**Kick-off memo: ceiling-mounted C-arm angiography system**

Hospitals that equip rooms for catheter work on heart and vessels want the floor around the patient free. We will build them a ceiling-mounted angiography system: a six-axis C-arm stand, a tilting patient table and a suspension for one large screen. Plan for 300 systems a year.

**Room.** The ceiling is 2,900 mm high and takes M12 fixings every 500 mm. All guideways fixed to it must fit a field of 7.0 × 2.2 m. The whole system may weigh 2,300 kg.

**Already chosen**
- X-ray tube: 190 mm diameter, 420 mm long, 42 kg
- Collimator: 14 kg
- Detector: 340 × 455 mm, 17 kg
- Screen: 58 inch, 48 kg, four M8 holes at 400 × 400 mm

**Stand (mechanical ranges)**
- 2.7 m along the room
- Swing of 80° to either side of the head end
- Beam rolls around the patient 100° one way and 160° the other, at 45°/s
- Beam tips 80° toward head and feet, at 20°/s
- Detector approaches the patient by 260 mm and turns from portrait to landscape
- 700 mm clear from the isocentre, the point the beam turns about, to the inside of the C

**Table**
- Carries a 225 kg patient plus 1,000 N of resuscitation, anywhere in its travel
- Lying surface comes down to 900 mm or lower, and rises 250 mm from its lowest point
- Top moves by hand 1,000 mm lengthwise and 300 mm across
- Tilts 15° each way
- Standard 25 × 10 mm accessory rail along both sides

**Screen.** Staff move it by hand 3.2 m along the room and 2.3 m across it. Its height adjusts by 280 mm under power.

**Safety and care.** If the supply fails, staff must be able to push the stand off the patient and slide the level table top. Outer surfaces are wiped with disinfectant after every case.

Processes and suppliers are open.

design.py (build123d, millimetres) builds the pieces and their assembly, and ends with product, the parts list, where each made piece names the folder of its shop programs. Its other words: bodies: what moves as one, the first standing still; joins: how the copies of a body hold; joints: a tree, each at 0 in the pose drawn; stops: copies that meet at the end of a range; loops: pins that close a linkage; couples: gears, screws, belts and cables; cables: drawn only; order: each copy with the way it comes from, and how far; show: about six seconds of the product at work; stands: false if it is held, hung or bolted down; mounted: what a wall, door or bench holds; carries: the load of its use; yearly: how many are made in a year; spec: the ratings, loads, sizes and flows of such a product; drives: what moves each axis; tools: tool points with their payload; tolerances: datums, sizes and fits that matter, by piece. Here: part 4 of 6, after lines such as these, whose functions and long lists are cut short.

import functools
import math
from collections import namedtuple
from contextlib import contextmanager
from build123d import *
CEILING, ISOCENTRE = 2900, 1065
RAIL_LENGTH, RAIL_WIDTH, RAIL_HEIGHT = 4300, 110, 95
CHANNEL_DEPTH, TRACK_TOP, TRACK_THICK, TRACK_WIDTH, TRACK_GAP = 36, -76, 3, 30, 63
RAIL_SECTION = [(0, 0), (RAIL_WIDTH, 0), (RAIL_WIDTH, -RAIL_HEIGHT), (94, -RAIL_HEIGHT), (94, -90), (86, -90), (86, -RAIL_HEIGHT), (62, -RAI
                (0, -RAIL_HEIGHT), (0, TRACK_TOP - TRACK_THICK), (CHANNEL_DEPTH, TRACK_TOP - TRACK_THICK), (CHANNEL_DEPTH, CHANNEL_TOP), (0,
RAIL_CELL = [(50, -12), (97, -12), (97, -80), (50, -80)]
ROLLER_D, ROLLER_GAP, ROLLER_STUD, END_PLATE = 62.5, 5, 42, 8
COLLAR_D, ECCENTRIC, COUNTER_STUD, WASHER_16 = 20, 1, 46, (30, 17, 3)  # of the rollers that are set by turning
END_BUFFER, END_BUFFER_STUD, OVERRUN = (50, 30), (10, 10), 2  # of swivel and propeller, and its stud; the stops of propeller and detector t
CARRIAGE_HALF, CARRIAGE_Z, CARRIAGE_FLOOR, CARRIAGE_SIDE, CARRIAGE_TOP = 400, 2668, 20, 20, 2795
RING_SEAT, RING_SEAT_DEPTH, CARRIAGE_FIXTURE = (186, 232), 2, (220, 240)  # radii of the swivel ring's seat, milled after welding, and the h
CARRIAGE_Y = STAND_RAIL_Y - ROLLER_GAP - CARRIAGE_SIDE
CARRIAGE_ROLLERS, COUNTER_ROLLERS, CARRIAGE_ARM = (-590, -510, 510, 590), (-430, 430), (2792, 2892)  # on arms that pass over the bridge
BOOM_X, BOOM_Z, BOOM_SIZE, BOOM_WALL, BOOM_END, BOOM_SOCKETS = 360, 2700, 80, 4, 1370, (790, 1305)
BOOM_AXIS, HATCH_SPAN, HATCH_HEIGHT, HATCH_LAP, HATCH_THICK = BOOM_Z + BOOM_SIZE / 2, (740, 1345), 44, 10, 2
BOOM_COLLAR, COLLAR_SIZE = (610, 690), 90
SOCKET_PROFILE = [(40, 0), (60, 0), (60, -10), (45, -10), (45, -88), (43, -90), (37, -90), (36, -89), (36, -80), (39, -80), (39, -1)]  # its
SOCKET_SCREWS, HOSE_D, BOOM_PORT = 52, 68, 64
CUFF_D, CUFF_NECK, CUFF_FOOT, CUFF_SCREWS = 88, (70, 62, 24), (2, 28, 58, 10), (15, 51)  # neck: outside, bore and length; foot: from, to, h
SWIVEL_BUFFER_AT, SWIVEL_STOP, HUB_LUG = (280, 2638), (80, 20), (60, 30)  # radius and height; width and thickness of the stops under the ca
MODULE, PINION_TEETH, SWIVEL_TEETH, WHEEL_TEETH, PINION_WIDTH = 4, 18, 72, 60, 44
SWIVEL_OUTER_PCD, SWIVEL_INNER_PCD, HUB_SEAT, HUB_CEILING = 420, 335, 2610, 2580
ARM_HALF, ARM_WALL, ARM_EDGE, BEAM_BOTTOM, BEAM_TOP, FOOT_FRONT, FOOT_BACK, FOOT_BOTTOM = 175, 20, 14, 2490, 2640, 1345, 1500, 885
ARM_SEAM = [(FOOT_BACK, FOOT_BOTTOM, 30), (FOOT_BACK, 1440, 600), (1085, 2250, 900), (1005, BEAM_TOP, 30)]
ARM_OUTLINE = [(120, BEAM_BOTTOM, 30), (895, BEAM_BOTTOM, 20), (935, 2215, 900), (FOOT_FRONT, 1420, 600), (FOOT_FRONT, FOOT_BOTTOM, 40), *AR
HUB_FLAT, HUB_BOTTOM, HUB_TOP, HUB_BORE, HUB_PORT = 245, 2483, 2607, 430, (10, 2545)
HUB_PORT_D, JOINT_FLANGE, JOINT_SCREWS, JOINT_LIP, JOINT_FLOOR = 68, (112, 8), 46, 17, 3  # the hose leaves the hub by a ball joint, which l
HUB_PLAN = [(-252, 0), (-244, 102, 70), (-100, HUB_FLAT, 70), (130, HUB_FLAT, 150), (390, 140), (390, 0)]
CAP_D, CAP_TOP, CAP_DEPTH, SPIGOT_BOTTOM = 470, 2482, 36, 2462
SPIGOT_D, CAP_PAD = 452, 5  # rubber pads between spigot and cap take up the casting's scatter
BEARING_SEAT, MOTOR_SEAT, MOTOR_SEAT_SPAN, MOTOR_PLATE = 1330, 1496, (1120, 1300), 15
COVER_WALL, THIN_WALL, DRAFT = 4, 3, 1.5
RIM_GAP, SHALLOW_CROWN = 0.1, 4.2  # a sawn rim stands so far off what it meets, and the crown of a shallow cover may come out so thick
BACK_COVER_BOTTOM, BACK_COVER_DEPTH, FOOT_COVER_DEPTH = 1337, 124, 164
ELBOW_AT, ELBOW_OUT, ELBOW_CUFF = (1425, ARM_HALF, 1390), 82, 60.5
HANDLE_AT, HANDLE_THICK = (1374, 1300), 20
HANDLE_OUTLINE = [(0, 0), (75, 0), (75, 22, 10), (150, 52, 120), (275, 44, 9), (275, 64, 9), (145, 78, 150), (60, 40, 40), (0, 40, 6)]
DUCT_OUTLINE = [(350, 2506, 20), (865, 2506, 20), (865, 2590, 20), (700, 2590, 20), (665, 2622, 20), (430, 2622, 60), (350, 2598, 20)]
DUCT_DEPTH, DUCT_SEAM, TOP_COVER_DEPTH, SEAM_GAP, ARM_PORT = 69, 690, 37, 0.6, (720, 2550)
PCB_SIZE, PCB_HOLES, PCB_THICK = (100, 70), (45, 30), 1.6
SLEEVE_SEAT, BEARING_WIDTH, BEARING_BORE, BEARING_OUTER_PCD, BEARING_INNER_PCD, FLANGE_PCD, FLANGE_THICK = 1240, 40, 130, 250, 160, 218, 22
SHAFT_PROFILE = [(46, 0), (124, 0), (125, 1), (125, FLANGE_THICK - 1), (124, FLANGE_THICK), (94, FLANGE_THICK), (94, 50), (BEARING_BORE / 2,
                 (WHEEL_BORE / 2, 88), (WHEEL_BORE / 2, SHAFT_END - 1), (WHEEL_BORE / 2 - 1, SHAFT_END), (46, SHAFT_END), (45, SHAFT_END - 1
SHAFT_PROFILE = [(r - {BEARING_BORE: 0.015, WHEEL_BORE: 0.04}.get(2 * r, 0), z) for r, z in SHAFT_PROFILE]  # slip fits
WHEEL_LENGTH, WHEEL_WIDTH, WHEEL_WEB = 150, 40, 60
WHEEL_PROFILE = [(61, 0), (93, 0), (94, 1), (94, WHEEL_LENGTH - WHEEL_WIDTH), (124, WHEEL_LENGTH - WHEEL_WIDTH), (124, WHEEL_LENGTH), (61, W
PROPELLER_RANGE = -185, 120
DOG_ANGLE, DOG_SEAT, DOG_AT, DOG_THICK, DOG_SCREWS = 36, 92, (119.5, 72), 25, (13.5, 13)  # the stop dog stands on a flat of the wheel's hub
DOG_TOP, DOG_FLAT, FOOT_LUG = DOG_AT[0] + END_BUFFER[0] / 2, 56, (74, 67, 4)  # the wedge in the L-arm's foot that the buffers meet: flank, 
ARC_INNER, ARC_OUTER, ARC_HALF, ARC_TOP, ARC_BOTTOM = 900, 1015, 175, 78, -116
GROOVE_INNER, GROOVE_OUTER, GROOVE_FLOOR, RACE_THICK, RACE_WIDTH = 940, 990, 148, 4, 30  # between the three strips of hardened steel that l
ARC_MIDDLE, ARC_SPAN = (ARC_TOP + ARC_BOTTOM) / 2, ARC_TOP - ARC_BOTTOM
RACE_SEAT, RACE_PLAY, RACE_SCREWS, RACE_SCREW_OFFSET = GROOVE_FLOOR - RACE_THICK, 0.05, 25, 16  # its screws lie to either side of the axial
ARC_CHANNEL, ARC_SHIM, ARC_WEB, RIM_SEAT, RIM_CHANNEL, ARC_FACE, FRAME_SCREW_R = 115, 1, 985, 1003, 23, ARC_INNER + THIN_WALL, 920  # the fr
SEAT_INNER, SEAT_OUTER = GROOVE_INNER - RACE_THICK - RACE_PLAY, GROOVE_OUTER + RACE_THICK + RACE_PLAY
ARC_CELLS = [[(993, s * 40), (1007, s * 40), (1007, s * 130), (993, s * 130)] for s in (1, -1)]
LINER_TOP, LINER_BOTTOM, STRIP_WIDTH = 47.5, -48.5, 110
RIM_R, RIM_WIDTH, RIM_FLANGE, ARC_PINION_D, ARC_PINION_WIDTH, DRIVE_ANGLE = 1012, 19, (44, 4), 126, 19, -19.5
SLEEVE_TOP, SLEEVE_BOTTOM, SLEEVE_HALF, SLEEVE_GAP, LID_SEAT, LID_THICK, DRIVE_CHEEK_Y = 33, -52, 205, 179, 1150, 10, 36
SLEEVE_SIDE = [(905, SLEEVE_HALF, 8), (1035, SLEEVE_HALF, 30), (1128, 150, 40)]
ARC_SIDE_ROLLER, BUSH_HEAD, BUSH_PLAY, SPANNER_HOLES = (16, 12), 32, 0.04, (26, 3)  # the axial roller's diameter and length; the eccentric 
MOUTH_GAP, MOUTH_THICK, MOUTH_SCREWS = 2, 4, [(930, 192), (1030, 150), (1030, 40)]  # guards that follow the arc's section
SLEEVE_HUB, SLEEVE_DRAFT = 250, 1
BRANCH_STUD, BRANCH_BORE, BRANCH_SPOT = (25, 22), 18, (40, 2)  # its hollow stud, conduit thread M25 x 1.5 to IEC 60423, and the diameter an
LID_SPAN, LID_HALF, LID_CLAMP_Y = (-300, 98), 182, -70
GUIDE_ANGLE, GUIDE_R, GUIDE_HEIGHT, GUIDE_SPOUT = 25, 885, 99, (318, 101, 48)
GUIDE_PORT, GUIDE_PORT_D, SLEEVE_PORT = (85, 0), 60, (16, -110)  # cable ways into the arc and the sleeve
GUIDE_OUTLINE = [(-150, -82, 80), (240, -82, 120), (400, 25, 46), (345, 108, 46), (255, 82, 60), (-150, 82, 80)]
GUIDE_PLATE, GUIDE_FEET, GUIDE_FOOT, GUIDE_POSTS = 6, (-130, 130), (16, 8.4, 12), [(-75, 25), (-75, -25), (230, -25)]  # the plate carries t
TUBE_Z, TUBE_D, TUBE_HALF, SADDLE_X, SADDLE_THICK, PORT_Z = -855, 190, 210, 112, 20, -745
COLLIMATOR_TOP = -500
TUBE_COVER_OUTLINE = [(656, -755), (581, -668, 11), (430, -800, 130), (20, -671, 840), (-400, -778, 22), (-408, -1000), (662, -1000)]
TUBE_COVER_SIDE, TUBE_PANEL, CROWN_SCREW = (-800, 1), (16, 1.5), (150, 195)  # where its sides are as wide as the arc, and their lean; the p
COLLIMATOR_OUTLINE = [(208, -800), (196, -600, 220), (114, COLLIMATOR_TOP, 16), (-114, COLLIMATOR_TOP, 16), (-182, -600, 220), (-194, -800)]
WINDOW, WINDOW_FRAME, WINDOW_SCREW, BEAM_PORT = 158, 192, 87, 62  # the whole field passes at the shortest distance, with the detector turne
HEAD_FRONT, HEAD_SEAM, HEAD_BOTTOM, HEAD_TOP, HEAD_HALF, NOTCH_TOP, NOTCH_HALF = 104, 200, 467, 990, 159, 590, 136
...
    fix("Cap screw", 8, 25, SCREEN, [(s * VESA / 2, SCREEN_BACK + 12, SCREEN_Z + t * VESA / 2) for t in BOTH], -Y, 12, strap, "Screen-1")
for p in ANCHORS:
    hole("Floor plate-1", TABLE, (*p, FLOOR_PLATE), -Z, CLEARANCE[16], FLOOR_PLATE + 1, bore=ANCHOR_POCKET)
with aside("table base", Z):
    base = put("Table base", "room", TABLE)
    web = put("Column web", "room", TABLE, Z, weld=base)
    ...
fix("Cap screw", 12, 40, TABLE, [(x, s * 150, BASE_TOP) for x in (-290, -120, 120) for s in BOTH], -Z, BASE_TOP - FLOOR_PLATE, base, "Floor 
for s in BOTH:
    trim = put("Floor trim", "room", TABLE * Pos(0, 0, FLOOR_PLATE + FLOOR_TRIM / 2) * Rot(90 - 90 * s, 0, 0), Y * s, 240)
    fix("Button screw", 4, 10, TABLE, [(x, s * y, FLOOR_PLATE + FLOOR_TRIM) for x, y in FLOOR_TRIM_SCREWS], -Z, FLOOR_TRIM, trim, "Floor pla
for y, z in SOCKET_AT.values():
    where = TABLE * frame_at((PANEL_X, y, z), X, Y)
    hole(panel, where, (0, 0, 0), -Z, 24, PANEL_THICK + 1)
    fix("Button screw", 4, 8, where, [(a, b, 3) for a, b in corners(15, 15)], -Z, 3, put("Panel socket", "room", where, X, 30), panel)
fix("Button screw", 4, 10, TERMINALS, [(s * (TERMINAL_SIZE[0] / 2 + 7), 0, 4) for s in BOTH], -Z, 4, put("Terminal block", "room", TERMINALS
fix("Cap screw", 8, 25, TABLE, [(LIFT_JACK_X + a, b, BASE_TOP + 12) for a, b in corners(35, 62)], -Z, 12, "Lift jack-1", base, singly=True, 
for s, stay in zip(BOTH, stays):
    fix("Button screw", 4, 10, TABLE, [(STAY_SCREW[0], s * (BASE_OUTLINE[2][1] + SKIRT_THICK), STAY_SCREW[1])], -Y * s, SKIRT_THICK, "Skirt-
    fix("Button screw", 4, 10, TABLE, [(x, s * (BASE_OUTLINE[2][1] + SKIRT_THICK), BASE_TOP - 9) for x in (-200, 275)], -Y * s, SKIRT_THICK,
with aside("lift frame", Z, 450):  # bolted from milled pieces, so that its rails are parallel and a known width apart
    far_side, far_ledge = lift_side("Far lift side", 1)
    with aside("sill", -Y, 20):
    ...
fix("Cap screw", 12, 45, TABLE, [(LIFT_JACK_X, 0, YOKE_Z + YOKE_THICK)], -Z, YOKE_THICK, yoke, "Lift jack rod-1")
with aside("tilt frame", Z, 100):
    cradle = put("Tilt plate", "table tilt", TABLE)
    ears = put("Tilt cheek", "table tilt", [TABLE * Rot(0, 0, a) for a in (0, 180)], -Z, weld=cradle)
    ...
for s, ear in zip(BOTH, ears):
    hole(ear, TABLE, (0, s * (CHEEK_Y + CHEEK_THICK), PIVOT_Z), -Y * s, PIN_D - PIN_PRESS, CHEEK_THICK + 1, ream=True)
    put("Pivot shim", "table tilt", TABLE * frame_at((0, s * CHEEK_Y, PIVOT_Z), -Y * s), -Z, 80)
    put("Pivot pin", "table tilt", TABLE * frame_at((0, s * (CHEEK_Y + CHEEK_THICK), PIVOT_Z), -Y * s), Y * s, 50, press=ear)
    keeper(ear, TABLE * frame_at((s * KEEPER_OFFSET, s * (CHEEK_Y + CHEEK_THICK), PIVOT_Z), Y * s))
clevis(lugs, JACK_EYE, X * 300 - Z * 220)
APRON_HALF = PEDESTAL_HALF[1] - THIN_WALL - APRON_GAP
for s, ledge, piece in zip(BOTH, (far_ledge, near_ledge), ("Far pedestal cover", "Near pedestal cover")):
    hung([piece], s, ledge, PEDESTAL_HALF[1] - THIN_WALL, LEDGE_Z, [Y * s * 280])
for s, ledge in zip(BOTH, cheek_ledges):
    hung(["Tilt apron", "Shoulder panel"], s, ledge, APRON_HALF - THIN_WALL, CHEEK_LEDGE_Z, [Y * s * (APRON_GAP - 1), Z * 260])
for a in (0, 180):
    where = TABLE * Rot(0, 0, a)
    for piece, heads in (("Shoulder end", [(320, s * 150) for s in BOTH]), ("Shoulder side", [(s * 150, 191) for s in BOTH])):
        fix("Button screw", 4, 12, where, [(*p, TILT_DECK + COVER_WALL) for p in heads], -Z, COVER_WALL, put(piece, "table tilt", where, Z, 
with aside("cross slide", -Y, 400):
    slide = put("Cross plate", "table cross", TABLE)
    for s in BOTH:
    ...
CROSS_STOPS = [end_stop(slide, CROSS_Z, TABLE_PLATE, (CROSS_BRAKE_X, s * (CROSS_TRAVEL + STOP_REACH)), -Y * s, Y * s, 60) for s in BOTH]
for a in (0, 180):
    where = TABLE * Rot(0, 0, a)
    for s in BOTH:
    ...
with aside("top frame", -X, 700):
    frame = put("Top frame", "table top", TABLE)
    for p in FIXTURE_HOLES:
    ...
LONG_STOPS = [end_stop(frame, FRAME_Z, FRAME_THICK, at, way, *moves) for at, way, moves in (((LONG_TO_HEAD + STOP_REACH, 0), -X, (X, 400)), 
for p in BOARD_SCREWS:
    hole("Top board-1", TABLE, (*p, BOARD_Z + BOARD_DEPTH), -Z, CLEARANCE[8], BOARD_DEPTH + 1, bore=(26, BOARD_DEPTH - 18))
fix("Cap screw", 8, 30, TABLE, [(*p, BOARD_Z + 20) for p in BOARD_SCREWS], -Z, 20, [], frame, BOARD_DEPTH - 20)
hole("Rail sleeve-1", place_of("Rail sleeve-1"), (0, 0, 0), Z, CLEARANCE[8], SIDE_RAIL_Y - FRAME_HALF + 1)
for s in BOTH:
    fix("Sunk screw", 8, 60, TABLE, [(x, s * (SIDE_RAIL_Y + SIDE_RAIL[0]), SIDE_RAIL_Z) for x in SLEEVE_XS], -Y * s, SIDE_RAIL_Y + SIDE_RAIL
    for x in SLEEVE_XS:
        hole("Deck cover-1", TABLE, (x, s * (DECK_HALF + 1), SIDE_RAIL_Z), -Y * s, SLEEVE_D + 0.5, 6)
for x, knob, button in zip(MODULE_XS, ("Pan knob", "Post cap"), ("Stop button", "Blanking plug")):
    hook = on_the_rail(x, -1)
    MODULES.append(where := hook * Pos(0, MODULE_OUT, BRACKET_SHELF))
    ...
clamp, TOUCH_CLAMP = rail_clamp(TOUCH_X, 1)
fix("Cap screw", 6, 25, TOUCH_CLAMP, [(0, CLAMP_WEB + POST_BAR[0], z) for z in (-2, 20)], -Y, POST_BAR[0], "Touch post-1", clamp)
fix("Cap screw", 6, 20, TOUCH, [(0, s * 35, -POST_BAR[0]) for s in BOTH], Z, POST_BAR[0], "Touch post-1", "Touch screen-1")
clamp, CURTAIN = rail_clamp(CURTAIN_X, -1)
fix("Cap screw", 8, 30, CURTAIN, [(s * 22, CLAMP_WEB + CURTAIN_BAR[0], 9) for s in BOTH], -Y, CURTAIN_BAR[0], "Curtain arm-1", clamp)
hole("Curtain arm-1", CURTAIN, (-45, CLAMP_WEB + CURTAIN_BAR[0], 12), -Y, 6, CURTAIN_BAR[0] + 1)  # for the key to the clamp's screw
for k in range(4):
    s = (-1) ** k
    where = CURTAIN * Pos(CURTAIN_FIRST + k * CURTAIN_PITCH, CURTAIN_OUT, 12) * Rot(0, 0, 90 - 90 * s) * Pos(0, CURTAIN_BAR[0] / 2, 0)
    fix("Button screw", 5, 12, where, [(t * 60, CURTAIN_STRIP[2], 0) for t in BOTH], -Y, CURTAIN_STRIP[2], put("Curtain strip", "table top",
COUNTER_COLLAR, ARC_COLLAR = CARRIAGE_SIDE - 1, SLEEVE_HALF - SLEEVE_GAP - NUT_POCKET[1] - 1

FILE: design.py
def make_ball_nut():
    with BuildPart() as piece:
        plate(centred(40, 40, 4), 16, level(NUT_Z + NUT_BRACKET))
        rod((0, 0, NUT_Z + NUT_BRACKET), Z, 28, 35)
        rod((0, 0, NUT_Z), Z, 16.1, 60, CUT)
        drill(piece, "Ball nut")
    return piece.part


def make_lifting_column():
    with BuildPart() as piece:
        plate(centred(COLUMN_SIZE, COLUMN_SIZE, 10), DISC_Z - COLUMN_BOTTOM, level(COLUMN_BOTTOM))
        plate(centred(RAM_SIZE + 0.2, RAM_SIZE + 0.2, 15), DISC_Z - COLUMN_BOTTOM, level(COLUMN_BOTTOM), CUT)
        block((-51, 51), (-21, 21), (COLUMN_BOTTOM + 10, DISC_Z), CUT)
        for a, b in corners(38, COLUMN_SIZE / 2) + corners(COLUMN_SIZE / 2, 38):
            rod((a, b, COLUMN_BOTTOM + 10), Z, 6, DISC_Z - COLUMN_BOTTOM, CUT)
        extrude(level(COLUMN_BOTTOM + 9) * outline(centred(COLUMN_SIZE + 2, COLUMN_SIZE + 2), centred(COLUMN_SIZE - 2, COLUMN_SIZE - 2, 9)), 1, dir=Z, mode=CUT)  # seam of the end cap
        for a, b in corners(48, COLUMN_SIZE / 2):
            rod((a, b, COLUMN_BOTTOM + 22), Y * b, 7, 1.5)  # the cap's screws
        drill(piece, "Lifting column")
    return piece.part


def make_column_ram():
    with BuildPart() as piece:
        plate(centred(180, 110, 8), 12, level(YOKE_TOP))
        plate(centred(RAM_SIZE, RAM_SIZE, 15), 515, level(YOKE_TOP))
        block((-50, 50), (-20, 20), (COLUMN_BOTTOM + 10 + MONITOR_DROP, COLUMN_BOTTOM + 20 + MONITOR_DROP))
        drill(piece, "Column ram")
    return piece.part


def make_loop_grip():
    with BuildPart() as piece:
        lathe([(LOOP_D / 2, 0), (GRIP_D / 2, 0, 4), (GRIP_D / 2, GRIP_SPAN[1] - GRIP_SPAN[0], 4), (LOOP_D / 2, GRIP_SPAN[1] - GRIP_SPAN[0])])
    return piece.part


def make_screen():
    width, depth, height = SCREEN_SIZE
    front = Plane((0, SCREEN_BACK - 45, SCREEN_Z), X, -Y)
    with BuildPart() as piece:
        add(pillow(centred(width, height, 28), depth - 45, 8, front, draft=0.5))
        add(pillow(centred(width - 60, height - 60, 40), 45, 30, Plane(front.origin, X, Y)))
        plate(centred(width - 100, height - 95, 3), 3, front.offset(depth - 48), CUT)  # the panel, behind its bezel
        drill(piece, "Screen")
    return piece.part


def make_remote_receiver():
    with BuildPart() as piece:
        lathe([(0, 0), (50, 0), (70, 22, 6), (52, 88, 55), (0, 88)])
        plate(rectangle(-48, 48, 24, 34, 4), 40, side_plane(-42), CUT)  # its window
    return piece.part


def make_panel_socket():
    with BuildPart() as piece:
        plate(centred(40, 40, 5), 3)
        lathe([(0, -20), (11.9, -20), (11.9, 0), (10.5, 0), (10.5, 16), (8.5, 16), (8.5, 5), (0, 5)])
        block((7, 9), (-1, 1), (5, 16))  # keys the plug
        drill(piece, "Panel socket")
    return piece.part


def make_terminal_block():
    length, width, height = TERMINAL_SIZE
    with BuildPart() as piece:
        plate(centred(length + 26, 16, 4), 4)
        plate(centred(length, width, 2), height)
        block((-length / 2, length / 2), (-2, 2), (height - 6, height), CUT)  # the bridges' channel, between the two rows
        drill(piece, "Terminal block")
    return piece.part


JACK_TOP = YOKE_Z - BASE_TOP - 12 - TABLE_DOWN


def make_lift_jack():
    with BuildPart() as piece:
        plate(centred(90, 148, 8), 12)
        plate(centred(90, 90, 12), JACK_TOP)
        plate(rectangle(-140, 0, -45, 45, 12), 70)
        rod((-95, 0, 70), Z, 80, 190)
        lathe([(0, 100), (28, 100), (28, JACK_TOP - 10), (22.6, JACK_TOP - 10), (22.6, JACK_TOP), (0, JACK_TOP)], CUT)
        drill(piece, "Lift jack")
    return piece.part


def make_lift_jack_rod():
    collar, top = JACK_TOP - 10 - TABLE_UP, YOKE_Z - BASE_TOP
    with BuildPart() as piece:
        lathe([(0, collar - 10), (27.9, collar - 10), (27.9, collar), (22.5, collar), (22.5, top - 12), (35, top - 12), (35, top), (0, top)])
        drill(piece, "Lift jack rod")
    return piece.part


JACK_LENGTH, JACK_BODY, JACK_ROD_D = PIVOT_Z - JACK_PIN_Z, 305, 40
TILT_STROKE = [math.hypot(TILT_JACK_X * (1 - cos(TILT)), JACK_LENGTH + s * TILT_JACK_X * sin(TILT)) - JACK_LENGTH for s in (-1, 1)]
JACK_COLLAR = JACK_BODY - 10 - TILT_STROKE[1]


def jack_eye(z, way):
    width = 2 * LUG_Y - LUG_THICK - 1
    rod((0, -width / 2, z), Y, 2 * EYE_R, width)
    rod((0, 0, z), Z * way, JACK_ROD_D, 50)
    rod((0, -width / 2, z), Y, PIN_D + 0.05, width, CUT)


def make_tilt_jack():
    floor = JACK_COLLAR - 10 + TILT_STROKE[0]
    with BuildPart() as piece:
        rod((0, 0, 45), Z, 90, JACK_BODY - 45)
        plate(rectangle(-135, 46, -46, 46, 40), 60, level(45))
        rod((-90, 0, 105), Z, 80, 185)
        jack_eye(0, 1)
        lathe([(0, floor), (26, floor), (26, JACK_BODY - 10), (JACK_ROD_D / 2 + 0.05, JACK_BODY - 10), (JACK_ROD_D / 2 + 0.05, JACK_BODY), (0, JACK_BODY)], CUT)
    return piece.part


def make_tilt_jack_rod():
    with BuildPart() as piece:
        lathe([(0, JACK_COLLAR - 10), (25.95, JACK_COLLAR - 10), (25.95, JACK_COLLAR), (JACK_ROD_D / 2, JACK_COLLAR), (JACK_ROD_D / 2, JACK_LENGTH - 40), (0, JACK_LENGTH - 40)])
        jack_eye(JACK_LENGTH, -1)
    return piece.part


def make_slide_brake():
    with BuildPart() as piece:
        rod((0, 0, 0), Z, BRAKE_D, GUIDE_25.height)
        extrude(level(GUIDE_25.height - 2) * ring(BRAKE_D - 14, 40), 2, dir=Z, mode=CUT)  # the coil, between the poles
        drill(piece, "Slide brake")
    return piece.part


BEZEL = PANEL_SEAL[2] - SEAL_SQUEEZE  # the underside of a fitting's head, above the lid


def panel_fitting(head):
    """A threaded barrel with a key, for the 22 mm hole."""
    lathe([(0, -PANEL_BODY), (11, -PANEL_BODY), (11, BEZEL), (head[0][0], BEZEL), *head, (0, head[-1][1])])
    block((0, PANEL_NOTCH_SIZE[1] - PANEL_HOLE / 2 - 0.3), (0.1 - PANEL_NOTCH_SIZE[0] / 2, PANEL_NOTCH_SIZE[0] / 2 - 0.1), (0.2 - COVER_WALL, BEZEL))


def make_panel_fitting(head):
    with BuildPart() as piece:
        panel_fitting(head)
    return piece.part


def make_joystick():
    with BuildPart() as piece:
        panel_fitting([(20, 5, 2), (14, 5), (7, 11, 3), (4, 14)])  # bezel and gaiter
        add(pillow(centred(24, 12, 4), 30, 3, level(12)))  # paddle
    return piece.part


def make_post_fitting(head):
    """Screws into the knob post by a hollow stud."""
    d, length = KNOB_STUD
    with BuildPart() as piece:
        lathe([(3, -length), (d / 2, -length), (d / 2, 0.2 - COVER_WALL), (11, 0.2 - COVER_WALL), (11, BEZEL), (head[0][0], BEZEL), *head, (0, head[-1][1]), (0, 0), (3, 0)])
    return piece.part


def make_panel_nut():
    with BuildPart() as piece:
        plate(hexagon(27), 5, level(-5))
        rod((0, 0, 0), -Z, 22, 5, CUT)
    return piece.part


def make_keypad():
    with BuildPart() as piece:
        plate(centred(*KEYPAD[:2], 8), KEYPAD[2])
        for p in MODULE_KEYS:
            add(turned([(0, 0), (9, 0), (9, KEYPAD[2] + 0.8, 0.6), (0, KEYPAD[2] + 0.8)], Pos(*p, 0)))
    return piece.part


def make_thread_insert():
    with BuildPart() as piece:
        extrude(ring(5, 4), SPACER_STUD, dir=-Z)
    return piece.part


def make_thumb_screw():
    d, length = THUMB_SCREW
    with BuildPart() as piece:
        lathe([(0, -length), (d / 2, -length), (d / 2, 0), (6, 0), (6, 10), (12, 10, 0.5), (12, 15, 0.5), (0, 15)])
    return piece.part


def rim_band(outer, inner, z, height): return Solid.extrude(level(z) * outline(inset(MODULE_PLAN, outer), inset(MODULE_PLAN, inner)), Z * height)


def make_module_seal():
    with BuildPart() as piece:
        add(rim_band(*LID_GROOVE[:2], MODULE_BASE + LID_GROOVE[2] - SPONGE, SPONGE))
    return piece.part


def make_touch_screen():
    with BuildPart() as piece:
        add(pillow(centred(*TOUCH_SIZE[:2], 24), TOUCH_SIZE[2], 8))
        plate(centred(TOUCH_SIZE[0] - 45, TOUCH_SIZE[1] - 42, 6), 2, level(TOUCH_SIZE[2] - 2), CUT)
        drill(piece, "Touch screen")
    return piece.part


def make_touch_glass():
    with BuildPart() as piece:
        plate(centred(TOUCH_SIZE[0] - 45, TOUCH_SIZE[1] - 42, 6), 1.5, level(TOUCH_SIZE[2] - 2))
    return piece.part


# ================================================================ rails, carriage and bridge
SKINS = {}


def hollow(piece, skin, *rooms):
    """A casting or cover: its outside, less the rooms and openings in it. The toolmaker works from the same shapes."""
    SKINS[piece] = skin, rooms
    add(skin)
    for room in rooms:
        add(room, mode=CUT)


def mirrored(half): return half + [(p[0], -p[1], *p[2:]) for p in reversed(half) if p[1]]


def sector(inner, outer, start, end, r=0):
    sketch = Face(Wire([*(Edge.make_three_point_arc(polar(q, start), polar(q, (start + end) / 2), polar(q, end)) for q in (inner, outer)), *(Edge.make_line(polar(inner, a), polar(outer, a)) for a in (start, end))]))
    return sketch.fillet_2d(r, sketch.vertices()) if r else sketch


def make_ceiling_rail():
    with BuildPart() as piece:
        extrude(end_plane(0) * outline(RAIL_SECTION, RAIL_CELL), RAIL_LENGTH, dir=X)
        drill(piece, "Ceiling rail")
    return piece.part


def make_track(length):
    with BuildPart() as piece:
        block((0, length), (-TRACK_WIDTH / 2, TRACK_WIDTH / 2), (0, TRACK_THICK))
    return piece.part


def make_rail_end():
    with BuildPart() as piece:
        plate(rectangle(0, RAIL_WIDTH, -RAIL_HEIGHT, 0, 3), END_PLATE, end_plane(0))
        drill(piece, "Rail end")
    return piece.part


def make_hose_socket():
    with BuildPart() as piece:
        lathe(SOCKET_PROFILE)
        drill(piece, "Hose socket")
    return piece.part


def make_carriage_floor():
    with BuildPart() as piece:
        plate(centred(2 * CARRIAGE_HALF, 2 * CARRIAGE_Y), CARRIAGE_FLOOR, level(CARRIAGE_Z))
        extrude(level(CARRIAGE_Z) * ring(2 * RING_SEAT[1], 2 * RING_SEAT[0]), RING_SEAT_DEPTH, dir=Z, mode=CUT)
        drill(piece, "Carriage floor")
    return piece.part


def make_carriage_side(name, side):
    (bottom, top), reach = CARRIAGE_ARM, CARRIAGE_ROLLERS[-1] + 40
    half = [(CARRIAGE_HALF, CARRIAGE_Z), (CARRIAGE_HALF, bottom, 10), (reach, bottom, 20), (reach, top, 20), (340, top, 20), (240, CARRIAGE_TOP + 15, 20)]
    with BuildPart() as piece:
        plate(half + [(-p[0], *p[1:]) for p in reversed(half)], CARRIAGE_SIDE, side_plane(side * CARRIAGE_Y + CARRIAGE_SIDE * (side > 0)))
        drill(piece, name)
    return piece.part


def make_carriage_rib(name, windows):
    with BuildPart() as piece:
        plate(rectangle(-CARRIAGE_Y, CARRIAGE_Y, CARRIAGE_DECK, CARRIAGE_TOP), 10, end_plane(-5))
        for y in windows:
            plate(rectangle(y - 90, y + 90, CARRIAGE_DECK + 25, CARRIAGE_TOP - 25, 25), 10, end_plane(-5), CUT)
        drill(piece, name)
    return piece.part


def make_swivel_stop():
    (width, thickness), r, top = SWIVEL_STOP, END_BUFFER[0] / 2, CARRIAGE_Z - SWIVEL_BUFFER_AT[1]
    with BuildPart() as piece:
        plate([(-width / 2, top), (-r, -r, 20), (r, -r, 20), (width / 2, top)], thickness, level(-thickness))
        drill(piece, "Swivel stop")
    return piece.part


def box_section(width, height, wall): return outline(centred(width, height, 2 * wall), centred(width - 2 * wall, height - 2 * wall, wall))


HATCH_OPENING = centred(HATCH_LENGTH - 4 * HATCH_LAP, HATCH_HEIGHT, 12)


def make_cable_boom():
    with BuildPart() as piece:
        extrude(Plane((BOOM_X, CARRIAGE_Y + CARRIAGE_SIDE, BOOM_AXIS), X, Y) * box_section(BOOM_SIZE, BOOM_SIZE, BOOM_WALL), BOOM_END - CARRIAGE_Y - CARRIAGE_SIDE, dir=Y)
        plate(HATCH_OPENING, BOOM_WALL, Plane(HATCH).offset(-BOOM_WALL), CUT)
        drill(piece, "Cable boom")
    return piece.part


def make_boom_hatch():
    with BuildPart() as piece:
        plate(centred(HATCH_LENGTH, HATCH_HEIGHT + 2 * HATCH_LAP, 4), HATCH_THICK)
        drill(piece, "Boom hatch")
    return piece.part


COLLAR_AXIS = BOOM_Z + BOOM_SIZE + BOOM_WALL - COLLAR_SIZE / 2  # it lies on the boom


def make_boom_collar():
    with BuildPart() as piece:
        extrude(Plane((BOOM_X, BOOM_COLLAR[0], COLLAR_AXIS), X, Y) * box_section(COLLAR_SIZE, COLLAR_SIZE, BOOM_WALL), BOOM_COLLAR[1] - BOOM_COLLAR[0], dir=Y)
    return piece.part


def make_boom_cap():
    with BuildPart() as piece:
        plate(centred(BOOM_SIZE, BOOM_SIZE, 2 * BOOM_WALL), 5, Plane((BOOM_X, BOOM_END, BOOM_AXIS), X, Y))
    return piece.part


def make_gear(module, count, width, bore):
    with BuildPart() as piece:
        extrude(teeth(module, count, 0.05 * module), width, dir=Z)
        keyed_bore(bore, width)
    return piece.part


def make_bridge_hanger():
    with BuildPart() as piece:
        plate(HANGER_SECTION, 2 * HANGER_HALF, end_plane(-HANGER_HALF))
        drill(piece, "Bridge hanger")
    return piece.part


def make_bridge_beam():
    with BuildPart() as piece:
        extrude(end_plane(0) * outline(BRIDGE_SECTION, BRIDGE_CELL), BRIDGE_LENGTH, dir=X)
        drill(piece, "Bridge beam")
    return piece.part


def make_bridge_end():
    with BuildPart() as piece:
        plate(rectangle(-BRIDGE_MOUTH - BRIDGE_WIDTH, BRIDGE_MOUTH + BRIDGE_WIDTH, -BRIDGE_HEIGHT, 0, 3), END_PLATE, side_plane(END_PLATE))
        drill(piece, "Bridge end")
    return piece.part

def make_trolley():
    with BuildPart() as piece:
        plate([(x, TROLLEY_Z + z) for x, z in TROLLEY_SECTION], 2 * TROLLEY_HALF, side_plane(TROLLEY_HALF))
        rod((0, 0, TROLLEY_Z), Z, 120, TROLLEY_BASE, CUT)
        drill(piece, "Trolley")
    return piece.part


def make_trolley_cover():
    half, height = TROLLEY_SIDE[3]
    with BuildPart() as piece:
        plate(rectangle(-half, half, 0, height, 2), TROLLEY_COVER, side_plane(TROLLEY_COVER))
        drill(piece, "Trolley cover")
    return piece.part


# ================================================================ L-arm, sleeve and arc
DRIVE_OPENING, DRIVE_ROOM = rectangle(-135, 135, 925, 1285, 20), rectangle(-162, 162, LID_SPAN[0] + 28, LID_SPAN[1] - 28, 8)  # in the L-arm's foot, and in the sleeve


def arm_skin():
    side = both_ways(rectangle(-300, 450, HUB_BOTTOM, HUB_TOP), HUB_FLAT + 5, draft=1)
    hub = (Solid.extrude(level(HUB_BOTTOM) * outline(mirrored(HUB_PLAN)), Z * (HUB_TOP - HUB_BOTTOM)) & side).solid()
    (r, z), (width, thickness) = SWIVEL_BUFFER_AT, HUB_LUG
    lug = both_ways(rectangle(r - width / 2, r + width / 2, HUB_TOP - 12, z + END_BUFFER[0] / 2, 8), thickness / 2, 4, 1)
    return both_ways(ARM_OUTLINE, ARM_HALF, ARM_EDGE, 1).fuse(hub, lug)


def foot_lug():
    """A wedge in the middle of the angle that the propeller leaves free; each flank lies square to the buffer that meets it."""
    (flank, _, nose), half = FOOT_LUG, 180 - (PROPELLER_RANGE[1] - PROPELLER_RANGE[0]) / 2 - OVERRUN
    middle = DOG_ANGLE + PROPELLER_RANGE[1] + OVERRUN + half
    x, y = polar((DOG_THICK / 2 + END_BUFFER[1]) / sin(half), middle)
    return [(x, y, nose), *((x + flank * cos(middle + s * half), y + flank * sin(middle + s * half)) for s in BOTH)]


def make_l_arm():
    with BuildPart() as piece:
        add(arm_skin())
        rod((0, 0, HUB_CEILING), Z, 372, HUB_SEAT - HUB_CEILING)  # seat of the swivel ring
        rod((0, 0, SPIGOT_BOTTOM), Z, SPIGOT_D, 40)  # spigot for the cap
        add(both_ways(inset(ARM_OUTLINE, ARM_WALL), ARM_HALF - ARM_WALL, 10, 1), mode=CUT)
        rod((BEARING_SEAT, 0, ISOCENTRE), X, 290, 40)  # seat of the propeller ring
        rod((BEARING_SEAT, 0, ISOCENTRE), X, 205, 40, CUT)
        plate(foot_lug(), FOOT_LUG[1], Plane((FOOT_FRONT + ARM_WALL - 2, 0, ISOCENTRE), Z, X))
        add(turned([(0, SPIGOT_BOTTOM), (HUB_BORE / 2, SPIGOT_BOTTOM), (HUB_BORE / 2, HUB_CEILING, 10), (140, HUB_CEILING), (140, HUB_SEAT), (0, HUB_SEAT)]), mode=CUT)
        block((MOTOR_SEAT, FOOT_BACK + 1), (-ARM_HALF, ARM_HALF), MOTOR_SEAT_SPAN, CUT)
        plate(DRIVE_OPENING, 40, end_plane(FOOT_BACK - 35), CUT)
        plate(rectangle(260, 640, -55, 55, 50), 40, Plane(ARM.inverse() * SEAM).offset(-35), CUT)  # core and cable openings
        plate(rectangle(690, 930, -55, 55, 50), 40, level(BEAM_TOP - 35), CUT)
        rod((HUB_PORT[0], -HUB_FLAT, HUB_PORT[1]), Y, HUB_PORT_D, 50, CUT)
        rod(ELBOW_AT, -Y, 60, ARM_WALL + 5, CUT)
        drill(piece, "L-arm")
    return piece.part


def make_motor_plate():
    with BuildPart() as piece:
        plate(rectangle(-162, 162, 1130, 1296, 10), MOTOR_PLATE, end_plane(MOTOR_SEAT))
        drill(piece, "Motor plate")
    return piece.part


SLEEVE_SECTION = mirrored(SLEEVE_SIDE + [(1142, 0, 700)])


def between_sleeve_ends(section):
    ends = both_ways([polar(700, SLEEVE_BOTTOM), polar(1800, SLEEVE_BOTTOM), polar(1800, SLEEVE_TOP), polar(700, SLEEVE_TOP)], SLEEVE_HALF + 10, draft=SLEEVE_DRAFT)
    return (about_arc(outline(section), SLEEVE_BOTTOM - 1, SLEEVE_TOP + 1) & ends).solid()


def sleeve_skin():
    pad = both_ways(rectangle(1000, LID_SEAT + 5, *LID_SPAN, 20), LID_HALF, 8, 1).moved(Rot(0, -DRIVE_ANGLE, 0))
    return between_sleeve_ends(SLEEVE_SECTION).fuse(pad, bar((1100, 0, 0), X, SLEEVE_HUB, SLEEVE_SEAT - 1100))


def branch_spot(): return bar((0, 0, 0), Z, BRANCH_SPOT[0], 2 * BRANCH_SPOT[1]).moved(ISO.inverse() * BRANCH)


def make_sleeve():
    drive = Rot(0, -DRIVE_ANGLE, 0)
    with BuildPart() as piece:
        add(sleeve_skin())
        add(about_arc(outline(rectangle(880, ARC_OUTER + 5, -SLEEVE_GAP, SLEEVE_GAP, 3)), SLEEVE_BOTTOM - 1, SLEEVE_TOP + 1), mode=CUT)  # way for the arc
        add(about_arc(outline(mirrored([(1040, 165, 10), (1108, 130, 20), (1120, 0, 700)])), SLEEVE_BOTTOM + 1.2, SLEEVE_TOP - 1.2), mode=CUT)  # core
        add(brick((LID_SEAT, LID_SEAT + 10), (-200, 200), (LID_SPAN[0] - 5, LID_SPAN[1] + 5)).moved(drive), mode=CUT)
        plate(DRIVE_ROOM, 200, Plane(drive * Location(end_plane(965))), CUT)
        add(turned([(0, 1080), (104, 1080), (104, SLEEVE_SEAT - 52, 10), (88, SLEEVE_SEAT - 36, 5), (88, SLEEVE_SEAT), (0, SLEEVE_SEAT)], frame_at((0, 0, 0), X)), mode=CUT)
        rod(on_arc(1100, *SLEEVE_PORT), on_arc(1, SLEEVE_PORT[0]), 50, 60, CUT)
        add(branch_spot(), mode=CUT)
        drill(piece, "Sleeve")
    return piece.part


BUSH_PROFILE = [(0, -ARC_COLLAR), ((COLLAR_D - BUSH_PLAY) / 2 - 0.3, -ARC_COLLAR), ((COLLAR_D - BUSH_PLAY) / 2, 0.3 - ARC_COLLAR), ((COLLAR_D - BUSH_PLAY) / 2, 0), (BUSH_HEAD / 2, 0), (BUSH_HEAD / 2, WASHER_16[2]), (0, WASHER_16[2])]
HOLES["Eccentric bush"] = [Hole((-ECCENTRIC, 0, WASHER_16[2]), (0, 0, -1), 16 + PIN_PRESS, WASHER_16[2] + ARC_COLLAR + 1, ream=True),
                           *(Hole((0, s * SPANNER_HOLES[0] / 2, WASHER_16[2]), (0, 0, -1), SPANNER_HOLES[1], WASHER_16[2] + 1) for s in BOTH)]


def make_eccentric_bush():
    with BuildPart() as piece:
        lathe(BUSH_PROFILE)
        drill(piece, "Eccentric bush")
    return piece.part


def make_sleeve_strip():
    with BuildPart() as piece:
        extrude(side_plane(1) * sector(922, 1012, SLEEVE_BOTTOM + 1.5, SLEEVE_TOP - 1.5, 25), 2, dir=-Y)
        drill(piece, "Sleeve strip")
    return piece.part


def make_mouth_guard():
    side, back, inner, outer, rim = ARC_HALF + MOUTH_GAP, ARC_OUTER + MOUTH_GAP, GROOVE_INNER + MOUTH_GAP, GROOVE_OUTER - MOUTH_GAP, RIM_SEAT + 2 * RIM_FLANGE[1]
    front, edge, floor, middle = SLEEVE_SIDE[0][0] + 2, SLEEVE_HALF - 2, GROOVE_FLOOR + MOUTH_GAP, SEAM_GAP / 2
    with BuildPart() as piece:
        plate([(front, side, 2), (front, edge, 4), (back + 13, edge, 20), (back + 28, edge - 15, 10), (back + 28, middle), (back, middle), (back, RIM_WIDTH / 2 + MOUTH_GAP, 1), (rim, RIM_WIDTH / 2 + MOUTH_GAP, 1), (rim, RIM_CHANNEL - MOUTH_GAP, 1),
               (back, RIM_CHANNEL - MOUTH_GAP, 1), (back, side, 2), (outer, side, 1), (outer, floor, 2), (inner, floor, 2), (inner, side, 1)], MOUTH_THICK, level(-MOUTH_THICK / 2))
        drill(piece, "Mouth guard")
    return piece.part


def make_propeller_shaft():
    with BuildPart() as piece:
        lathe(SHAFT_PROFILE)
        drill(piece, "Propeller shaft")
    return piece.part


def make_propeller_wheel():
    with BuildPart() as piece:
        lathe(WHEEL_PROFILE)
        extrude(level(WHEEL_LENGTH - WHEEL_WIDTH) * Face(Wire.make_circle(130), [teeth(MODULE, WHEEL_TEETH, 0.05 * MODULE).outer_wire()]), WHEEL_WIDTH, dir=Z, mode=CUT)
        block((DOG_SEAT, DOG_TOP), (-DOG_THICK, DOG_THICK), (DOG_AT[1] - DOG_FLAT / 2, DOG_AT[1] + DOG_FLAT / 2), CUT)
        drill(piece, "Propeller wheel")
    return piece.part


def make_stop_dog():
    with BuildPart() as piece:
        block((DOG_SEAT, DOG_TOP), (-DOG_THICK / 2, DOG_THICK / 2), (DOG_AT[1] - END_BUFFER[0] / 2, DOG_AT[1] + END_BUFFER[0] / 2))
        drill(piece, "Stop dog")
    return piece.part


def arc_section(stock=0):
    """With stock in the races' seats, as it is extruded."""
    return mirrored([(ARC_WEB, ARC_CHANNEL + ARC_SHIM), (ARC_FACE, ARC_CHANNEL + ARC_SHIM), (ARC_FACE, ARC_HALF), (SEAT_INNER + stock, ARC_HALF), (SEAT_INNER + stock, RACE_SEAT + stock), (SEAT_OUTER - stock, RACE_SEAT + stock),
                     (SEAT_OUTER - stock, ARC_HALF), (ARC_OUTER - 4, ARC_HALF), (ARC_OUTER, ARC_HALF - 4), (ARC_OUTER, RIM_CHANNEL), (RIM_SEAT, RIM_CHANNEL)])


def make_c_arc():
    with BuildPart() as piece:
        add(about_arc(outline(arc_section(), *ARC_CELLS), ARC_BOTTOM, ARC_TOP))
        drill(piece, "C-arc")
    return piece.part


def make_arc_race():
    with BuildPart() as piece:  # the floor of the groove, for the axial rollers; it also keeps the two other races against their walls
        add(about_arc(outline(rectangle(GROOVE_INNER + 2 * RACE_PLAY, GROOVE_OUTER - 2 * RACE_PLAY, RACE_SEAT, GROOVE_FLOOR)), -ARC_SPAN / 2, ARC_SPAN / 2))
        drill(piece, "Arc race")
    return piece.part

def make_wall_race(inner_r):
    with BuildPart() as piece:  # strip that is sold hardened and to thickness: it takes its radius from the routed seat; its ends are eased for the rollers that run in
        add(about_arc(outline(rectangle(inner_r, inner_r + RACE_THICK, RACE_SEAT, RACE_SEAT + RACE_WIDTH)), -ARC_SPAN / 2, ARC_SPAN / 2))
    return piece.part


def make_tube_saddle():
    with BuildPart() as piece:
        plate(rectangle(-ARC_CHANNEL, ARC_CHANNEL, -975, TUBE_Z), SADDLE_THICK, end_plane(-SADDLE_THICK / 2))
        rod((-SADDLE_THICK / 2, 0, TUBE_Z), X, TUBE_D, SADDLE_THICK, CUT)
        drill(piece, "Tube saddle")
    return piece.part


def make_tube_band():
    with BuildPart() as piece:
        rod((-SADDLE_THICK / 2, 0, TUBE_Z), X, TUBE_D + 14, SADDLE_THICK)
        block((-SADDLE_THICK / 2, SADDLE_THICK / 2), (-ARC_CHANNEL, ARC_CHANNEL), (TUBE_Z, TUBE_Z + 30))
        rod((-SADDLE_THICK / 2, 0, TUBE_Z), X, TUBE_D, SADDLE_THICK, CUT)
        block((-SADDLE_THICK, SADDLE_THICK), (-120, 120), (TUBE_Z - 120, TUBE_Z + 0.5), CUT)  # the screws draw it down on the housing
        drill(piece, "Tube band")
    return piece.part


def make_drive_lid():
    with BuildPart() as piece:
        plate(rectangle(-LID_HALF + 4, LID_HALF - 4, LID_SPAN[0] + 3, LID_SPAN[1] - 3, 12), LID_THICK, end_plane(LID_SEAT))
        drill(piece, "Drive lid")
    return piece.part


def make_drive_cheek():
    with BuildPart() as piece:
        plate([(1021, -60, 8), (LID_SEAT, -110), (LID_SEAT, 62), (1021, 62, 8)], LID_THICK, side_plane(DRIVE_CHEEK_Y + LID_THICK))
        drill(piece, "Drive cheek")
    return piece.part


# ================================================================ detector head
def make_head_web():
    with BuildPart() as piece:
        plate(rectangle(-ARC_CHANNEL, ARC_CHANNEL, WEB_BOTTOM, 925), HEAD_PLATE, end_plane(HEAD_WEB_X))  # below the shelf it keeps fingers from the lift's gears
        plate(rectangle(-LOOP_SLOT, LOOP_SLOT, NUT_Z - LIFT_DOWN, NUT_Z + NUT_BRACKET + LIFT_UP, 3), HEAD_PLATE, end_plane(HEAD_WEB_X), CUT)  # its ends stop the lift
        drill(piece, "Head web")
    return piece.part


def make_head_shelf():
    with BuildPart() as piece:
        plate(rectangle(HEAD_WEB_X + HEAD_PLATE, 355, HEAD_PLATE - ARC_CHANNEL, ARC_CHANNEL - HEAD_PLATE), HEAD_PLATE, level(SHELF_Z))
        drill(piece, "Head shelf")
    return piece.part


def make_head_cheek():
    front = HEAD_WEB_X + HEAD_PLATE
    with BuildPart() as piece:
        plate([(front, SHELF_Z), (368, SHELF_Z, 20), (388, 745, 60), (440, 790, 30), (*polar(982, 60.5), 8), (*polar(984, 68.5), 500), (*polar(981, 77), 8), (front, 925)], HEAD_PLATE, side_plane(HEAD_PLATE / 2))
        drill(piece, "Head cheek")
    return piece.part


def make_lift_slide():
    with BuildPart() as piece:
        plate(SLIDE_SECTION, SLIDE_TOP - NECK_DECK, level(NECK_DECK))
        drill(piece, "Lift slide")
    return piece.part


def make_nut_bracket():
    with BuildPart() as piece:
        plate(mirrored([(SLIDE_BACK, NUT_HALF), (SCREW_X + 24, NUT_HALF, 6)]), NUT_BRACKET, level(NUT_Z))
        plate([(SCREW_X - 9, -9, 8), (SCREW_X + 30, -9), (SCREW_X + 30, 9), (SCREW_X - 9, 9, 8)], NUT_BRACKET, level(NUT_Z), CUT)  # a fork, which takes the screw from behind
        drill(piece, "Nut bracket")
    return piece.part


NECK_PLAN = [(-NECK_R, NECK_R, NECK_R - 5), (65, NECK_R, 110), (SLIDE_FRONT - 2, 116, 8)]


def make_neck_plate():
    with BuildPart() as piece:
        plate(mirrored(NECK_PLAN[:2] + [(122, SLIDE_HALF - 4), (176, SLIDE_HALF, 3)]), NECK_PLATE, level(NECK_Z))
        rod((0, 0, NECK_Z), Z, 100, NECK_PLATE, CUT)
        drill(piece, "Neck plate")
    return piece.part


def make_detector_carrier():
    with BuildPart() as piece:
        plate(centred(350, 470, 25), CARRIER_THICK, level(CARRIER_BOTTOM))
        rod((0, 0, CARRIER_BOTTOM), Z, 100, CARRIER_THICK, CUT)
        drill(piece, "Detector carrier")
    return piece.part


def make_node_board():
    with BuildPart() as piece:
        plate(centred(*PCB_SIZE), PCB_THICK)
        drill(piece, "Node board")
    return piece.part


# ================================================================ covers
def shell(piece, points, height, edge, plane=Plane.XY, wall=COVER_WALL, *openings):
    hollow(piece, pillow(points, height, edge, plane), pillow(points, height, edge, plane, wall), *openings)


def blended(a, b, radius):
    """Two shapes as one, with a blend where they meet, but for the rim at the top."""
    both = a.fuse(b)
    return both.fillet(radius, [e for e in new_edges(a, b, combined=both) if e.center().Z < max(a.bounding_box().max.Z, b.bounding_box().max.Z) - 3])


def facing_down(z): return Plane((0, 0, z), X, -Z)
def beyond_arc(r, start, end): return about_arc(outline(rectangle(r, 1700, -400, 400)), start, end)


def make_hub_cap():
    dish = lambda wall: turned([(0, CAP_TOP + wall), (CAP_D / 2 - wall * (1 - tan(DRAFT)), CAP_TOP + wall), (CAP_D / 2 - wall - (CAP_DEPTH - wall) * tan(DRAFT), CAP_TOP - CAP_DEPTH + wall, 15 - wall), (0, CAP_TOP - CAP_DEPTH + wall)])
    tongue = lambda wall: pillow(rectangle(60, 385, -125, 125, 115), 16, 9, facing_down(CAP_TOP), wall)
    with BuildPart() as piece:
        hollow("Hub cap", dish(0).fuse(tongue(0)), blended(dish(COVER_WALL), tongue(COVER_WALL), 3.5))
        drill(piece, "Hub cap")
    return piece.part


def beyond(x, way): return brick(sorted((x, x + way * 3000)), (-1000, 1000), (0, CEILING))


def make_duct_cover(name, way):
    with BuildPart() as piece:
        shell(name, DUCT_OUTLINE, DUCT_DEPTH - RIM_GAP, 14, side_plane(-ARM_HALF - RIM_GAP), COVER_WALL, beyond(DUCT_SEAM - way * SEAM_GAP / 2, way))
        drill(piece, name)
    return piece.part


def make_foot_cover():
    with BuildPart() as piece:
        shell("Foot cover", rectangle(3 - ARM_HALF, ARM_HALF - 3, FOOT_BOTTOM + 2, BACK_COVER_BOTTOM - 2, 52), FOOT_COVER_DEPTH, 45, end_plane(FOOT_BACK + 1))
        drill(piece, "Foot cover")
    return piece.part


LEG = [(FOOT_BACK, FOOT_BOTTOM), *ARM_SEAM[1:3], (ARM_SEAM[3][0] - (ARM_SEAM[2][0] - ARM_SEAM[3][0]) / 2, BEAM_TOP + (BEAM_TOP - ARM_SEAM[2][1]) / 2), (0, CEILING), (0, FOOT_BOTTOM)]


def make_back_cover():
    onto = SEAM.inverse() * ARM
    back = inset(LEG, -BACK_COVER_DEPTH)
    top = back[2][0] + (back[3][0] - back[2][0]) * (BEAM_TOP - back[2][1]) / (back[3][1] - back[2][1])
    side = [(q.X, q.Z, p[2]) for p in ((back[0][0], 1250, 30), back[1], back[2], (top, BEAM_TOP, 32), (800, BEAM_TOP, 0)) for q in [point(onto, (p[0], 0, p[1]))]]
    side.append((side[0][0] - 20, side[-1][1]))
    body = lambda wall: leaning(side, ARM_HALF - 3, 0, 2, 28, wall)
    with BuildPart() as piece:
        hollow("Back cover", body(0), body(COVER_WALL), Solid.extrude(side_plane(300) * outline(inset(LEG, -1)), -Y * 600).moved(onto), brick((1000, 2000), (-300, 300), (800, BACK_COVER_BOTTOM)).moved(onto))
        drill(piece, "Back cover")
    return piece.part


def make_top_cover():
    with BuildPart() as piece:
        shell("Top cover", rectangle(650, 1130, 5 - ARM_HALF, ARM_HALF - 5, 40), TOP_COVER_DEPTH, 20, level(BEAM_TOP + 1))
        drill(piece, "Top cover")
    return piece.part


def hose_notch(centre):
    """Open toward the rim, for the neck of a cuff whose axis lies so far above it."""
    half, top = HOSE_D / 2 + 4, centre + HOSE_D / 2 + 2
    return outline([(-half - top * tan(DRAFT), -2), (half + top * tan(DRAFT), -2), (half, top, half - 2), (-half, top, half - 2)])


def make_hose_elbow():
    plan, top = rectangle(-48, 60, -50, 50, 46), ELBOW_OUT + 50
    with BuildPart() as piece:
        hollow("Hose elbow", pillow(plan, top, 38).fuse(pillow(rectangle(-74, 0, -36, 36, 12), COVER_WALL)), pillow(plan, top, 38, wall=COVER_WALL), Solid.extrude(end_plane(20) * hose_notch(ELBOW_OUT), X * 60))
        drill(piece, "Hose elbow")
    return piece.part


def make_handle():
    with BuildPart() as piece:
        plate(HANDLE_OUTLINE, HANDLE_THICK, level(-HANDLE_THICK / 2))
        drill(piece, "Handle")
    return piece.part


def make_arc_liner():
    with BuildPart() as piece:
        add(about_arc(outline(rectangle(ARC_INNER, ARC_FACE, -ARC_HALF, ARC_HALF)), LINER_BOTTOM, LINER_TOP))
        drill(piece, "Arc liner")
    return piece.part


def make_arc_strip():
    with BuildPart() as piece:
        add(about_arc(outline(rectangle(ARC_INNER - 2, ARC_INNER, -STRIP_WIDTH / 2, STRIP_WIDTH / 2)), LINER_BOTTOM + 0.5, LINER_TOP - 0.5))
    return piece.part


def make_strip_end():
    with BuildPart() as piece:
        plate([(12, -STRIP_WIDTH / 2), (120, -STRIP_WIDTH / 2, 50), (120, STRIP_WIDTH / 2, 50), (12, STRIP_WIDTH / 2)], 2)
    return piece.part


def make_guide_plate():
    x, y, _ = GUIDE_SPOUT
    with BuildPart() as piece:
        plate(GUIDE_OUTLINE, GUIDE_PLATE, level(-GUIDE_PLATE))
        plate(rectangle(x - CUFF_FOOT[2], x + CUFF_FOOT[2], 40, y + CUFF_FOOT[1], 6), GUIDE_PLATE, level(-GUIDE_PLATE))  # under the cuff's foot
        rod((*GUIDE_PORT, 0), -Z, GUIDE_PORT_D, GUIDE_PLATE, CUT)
        drill(piece, "Guide plate")
    return piece.part


def make_cable_guide():
    with BuildPart() as piece:
        shell("Cable guide", GUIDE_OUTLINE, GUIDE_HEIGHT, 40, Plane.XY, COVER_WALL, Solid.extrude(Plane((GUIDE_SPOUT[0], 130, 0), X, -Y) * hose_notch(GUIDE_SPOUT[2]), -Y * 90))
        drill(piece, "Cable guide")
    return piece.part


def make_tube_cover():
    body = lambda wall: leaning(TUBE_COVER_OUTLINE, ARC_HALF, *TUBE_COVER_SIDE, 10, wall)
    hood = lambda wall: leaning(COLLIMATOR_OUTLINE, 128, -700, 4, 14, wall)
    with BuildPart() as piece:
        hollow("Tube cover", blended(body(0), hood(0), 4), blended(body(COVER_WALL), hood(COVER_WALL), 7.5), beyond_arc(ARC_FACE - 0.2, -150, -30), pillow(centred(WINDOW, WINDOW, 8), 12, 0, level(COLLIMATOR_TOP - 8), draft=0))
        drill(piece, "Tube cover")
    return piece.part


def make_tube_panel():
    margin, thickness = TUBE_PANEL
    lens = (outline(inset(TUBE_COVER_OUTLINE, margin)) & ring(2 * ARC_INNER)).faces().sort_by(SortBy.AREA)[-1]
    with BuildPart() as piece:
        extrude(side_plane(thickness / 2) * lens.fillet_2d(3, [v for v in lens.vertices() if Vector(v).length > ARC_INNER - 0.1]), thickness, dir=-Y)
    return piece.part


def make_collimator_window():
    with BuildPart() as piece:
        plate(centred(WINDOW_FRAME, WINDOW_FRAME, 12), 2, level(COLLIMATOR_TOP))
        drill(piece, "Collimator window")
    return piece.part


def make_window_frame():
    with BuildPart() as piece:
        extrude(level(COLLIMATOR_TOP + 2) * outline(centred(WINDOW_FRAME, WINDOW_FRAME, 12), centred(WINDOW + 2, WINDOW + 2, 8)), 3, dir=Z)
        drill(piece, "Window frame")
    return piece.part


def make_nose_cap():
    with BuildPart() as piece:
        shell("Nose cap", rectangle(ARC_FACE + 2, RIM_SEAT + 5, 2 - GROOVE_FLOOR, GROOVE_FLOOR - 2, 14), 23 - RIM_GAP, 10, level(RIM_GAP), THIN_WALL)
        drill(piece, "Nose cap")
    return piece.part


def head_cover(piece, side):
    """side 1 covers +y."""
    plane, points = (Plane((0, 0.3, 0), X, Y), [(p[0], -p[1], p[2]) for p in HEAD_OUTLINE]) if side > 0 else (side_plane(-0.3), HEAD_OUTLINE)
    shell(piece, points, HEAD_HALF - 0.3, 10, plane, COVER_WALL, beyond(HEAD_SEAM + 0.5, -1), beyond_arc(ARC_INNER - 0.5, 30, 100))


def make_left_head_cover():
    with BuildPart() as piece:
        head_cover("Left head cover", 1)
        drill(piece, "Left head cover")
    return piece.part


def make_right_head_cover():
    with BuildPart() as piece:
        head_cover("Right head cover", -1)
        drill(piece, "Right head cover")
    return piece.part


def make_head_front():
    plane, wide, narrow = Plane((HEAD_SEAM, 0, 0), -Y, -X), HEAD_HALF + 0.45, GROOVE_FLOOR - 1
    half = [(HEAD_BOTTOM, wide, 26), (830, wide, 150), (900, narrow, 150), (HEAD_TOP, narrow, 26)]
    crown = mirrored([(HEAD_SEAM + 20, wide + 2), (HEAD_FRONT + 22, wide + 2, 34), (HEAD_FRONT - 4, 0, 600)])
    body = lambda wall: (pillow([(y, z, r) for z, y, r in mirrored(half)], 110, 0, plane, wall) & Solid.extrude(level(400) * outline(inset(crown, wall)), Z * 700)).solid()
    notch = pillow(rectangle(-NOTCH_HALF - 2, NOTCH_HALF + 2, 400, NOTCH_TOP + 2, 10), 115, 0, plane.offset(-5), draft=0)
    low, high, inner = CORNER_RECESS
    above, flare = Plane(ISO.inverse() * CREST * Location(facing_down(CORNER_SPACER + SHALLOW_CROWN + 60))), 60 * tan(3)
    recesses = lambda wall: [pillow(inset(rectangle(low, high, *sorted((s * inner, s * 200)), 10), -flare - wall), 60 + wall, 3 + wall, above, draft=3) for s in BOTH]
    with BuildPart() as piece:
        hollow("Head front", body(0).cut(*recesses(0)), body(COVER_WALL).cut(*recesses(COVER_WALL)), notch, Solid.extrude(side_plane(200) * sector(ARC_INNER - 0.5, 1100, 60, ARC_TOP + 0.1, 6), -Y * 400))
        drill(piece, "Head front")
    return piece.part


def make_head_blister():
    with BuildPart() as piece:
        shell("Head blister", centred(250, 68, 33), 38, 28, level(RIM_GAP), THIN_WALL)
    return piece.part


GAUGE_SIZE, GAUGE_TICKS = (28, 110), spaced(-45, 45, 7)


def make_lift_gauge():
    with BuildPart() as piece:
        plate(centred(*GAUGE_SIZE, 5), 2)
        for y in GAUGE_TICKS:
            block((-8, 8), (y - 0.1, y + 0.1), (1.7, 2), CUT)
    return piece.part


def make_neck_cover():
    y, z = NECK_LEADS
    notches = [Solid.extrude(end_plane(SLIDE_FRONT - 12) * Pos(s * y, (NECK_Z + z) / 2) * Rot(0, 0, 90) * slot(z - NECK_Z, NECK_NOTCH), X * 12) for s in BOTH]
    with BuildPart() as piece:
        shell("Neck cover", mirrored(NECK_PLAN), NECK_TOP - NECK_DECK - 0.5, 5.5, level(NECK_DECK + 0.5), COVER_WALL, *notches)
        drill(piece, "Neck cover")
    return piece.part


LID_OPENING, DETECTOR_WINDOW = 308, centred(302, 396, 10)


def make_detector_lid():
    with BuildPart() as piece:
        shell("Detector lid", centred(DETECTOR_SIZE[0] - 16, DETECTOR_SIZE[1] - 16, 32), 22, 14, level(LID_TOP - 22), COVER_WALL, bar((0, 0, CARRIER_TOP), Z, LID_OPENING, 30))
        drill(piece, "Detector lid")
    return piece.part


def make_detector_surround():
    height = CARRIER_TOP - DETECTOR_BOTTOM
    with BuildPart() as piece:
        shell("Detector surround", centred(*DETECTOR_SIZE, 38), height, 14, facing_down(CARRIER_TOP), COVER_WALL, pillow(DETECTOR_WINDOW, 12, 0, facing_down(DETECTOR_BOTTOM + 8), draft=0))
        drill(piece, "Detector surround")
    return piece.part


PANEL_NOTCH = rectangle(-PANEL_HALF, PANEL_HALF, PEDESTAL_BOTTOM - 30, PEDESTAL_NOTCH)
APRON_BOTTOM = round(PIVOT_Z - (PEDESTAL_HALF[0] * sin(TILT) + (PIVOT_Z - PEDESTAL_TOP) * cos(TILT) + APRON_LAP))
APRON_CUT = [(-APRON_NOTCH, APRON_BOTTOM - 20), (APRON_NOTCH, APRON_BOTTOM - 20), (APRON_NOTCH, APRON_BOTTOM, 20), (0, APRON_CROTCH, 200), (-APRON_NOTCH, APRON_BOTTOM, 20)]


def make_pedestal_cover(name, foot):
    (x, y), (step_in, rise) = PEDESTAL_HALF, PEDESTAL_CHAMFER
    plan = [(s * x, y, PEDESTAL_CORNER) for s in (-1, 1)] + [(s * (x + (y + 100) * tan(PEDESTAL_DRAFT)), -100) for s in BOTH]
    lean = math.degrees(math.atan(step_in / rise))
    body = lambda wall: pillow(inset(plan, wall), PEDESTAL_TOP, 0, level(PEDESTAL_BOTTOM + rise + wall * tan(lean / 2)), draft=0).fuse(
        Solid.extrude_taper(level(PEDESTAL_BOTTOM + rise + wall * tan(lean / 2)) * outline(inset(plan, wall)), -Z * 2 * rise, lean))
    ends = brick((-500, 500), (SEAM_GAP / 2, 500), (PEDESTAL_BOTTOM, PEDESTAL_TOP))
    closed = pillow(rectangle(-600, 600, -PEDESTAL_TOP - 80, -PEDESTAL_BOTTOM + 35), y + 40, 0, Plane((0, -20, 0), X, Y), draft=3)  # it is formed lying on its side, with walls beyond the heights where it is trimmed
    with BuildPart() as piece:
        hollow(name, (body(0) & closed).solid(), body(THIN_WALL))
        add(ends, mode=Mode.INTERSECT)
        plate(PANEL_NOTCH, 200, end_plane(400 * foot - 100), CUT)
    return piece.part


def make_tilt_apron():
    """A dish about the tilt axis, so that its gap to the pedestal's rim stays the same; each formed dish gives two aprons."""
    radius = lambda y: math.hypot(PEDESTAL_HALF[0] + (PEDESTAL_HALF[1] - y) * tan(PEDESTAL_DRAFT) - THIN_WALL - APRON_GAP, PIVOT_Z - PEDESTAL_TOP)
    dish = lambda wall: turned([(0, -30), (radius(-30) - wall, -30), (radius(APRON_HALF) - wall, APRON_HALF - wall, SHOULDER_SIZE[2] - wall), (0, APRON_HALF - wall)], frame_at((0, 0, PIVOT_Z), Y, X))
    top = SHOULDER_BOTTOM - SEAM_GAP
    with BuildPart() as piece:
        hollow("Tilt apron", dish(0), dish(THIN_WALL))
        add(brick((-500, 500), (SEAM_GAP / 2, 500), (APRON_BOTTOM, top)), mode=Mode.INTERSECT)
        plate(APRON_CUT, 300, side_plane(300), CUT)
    return piece.part
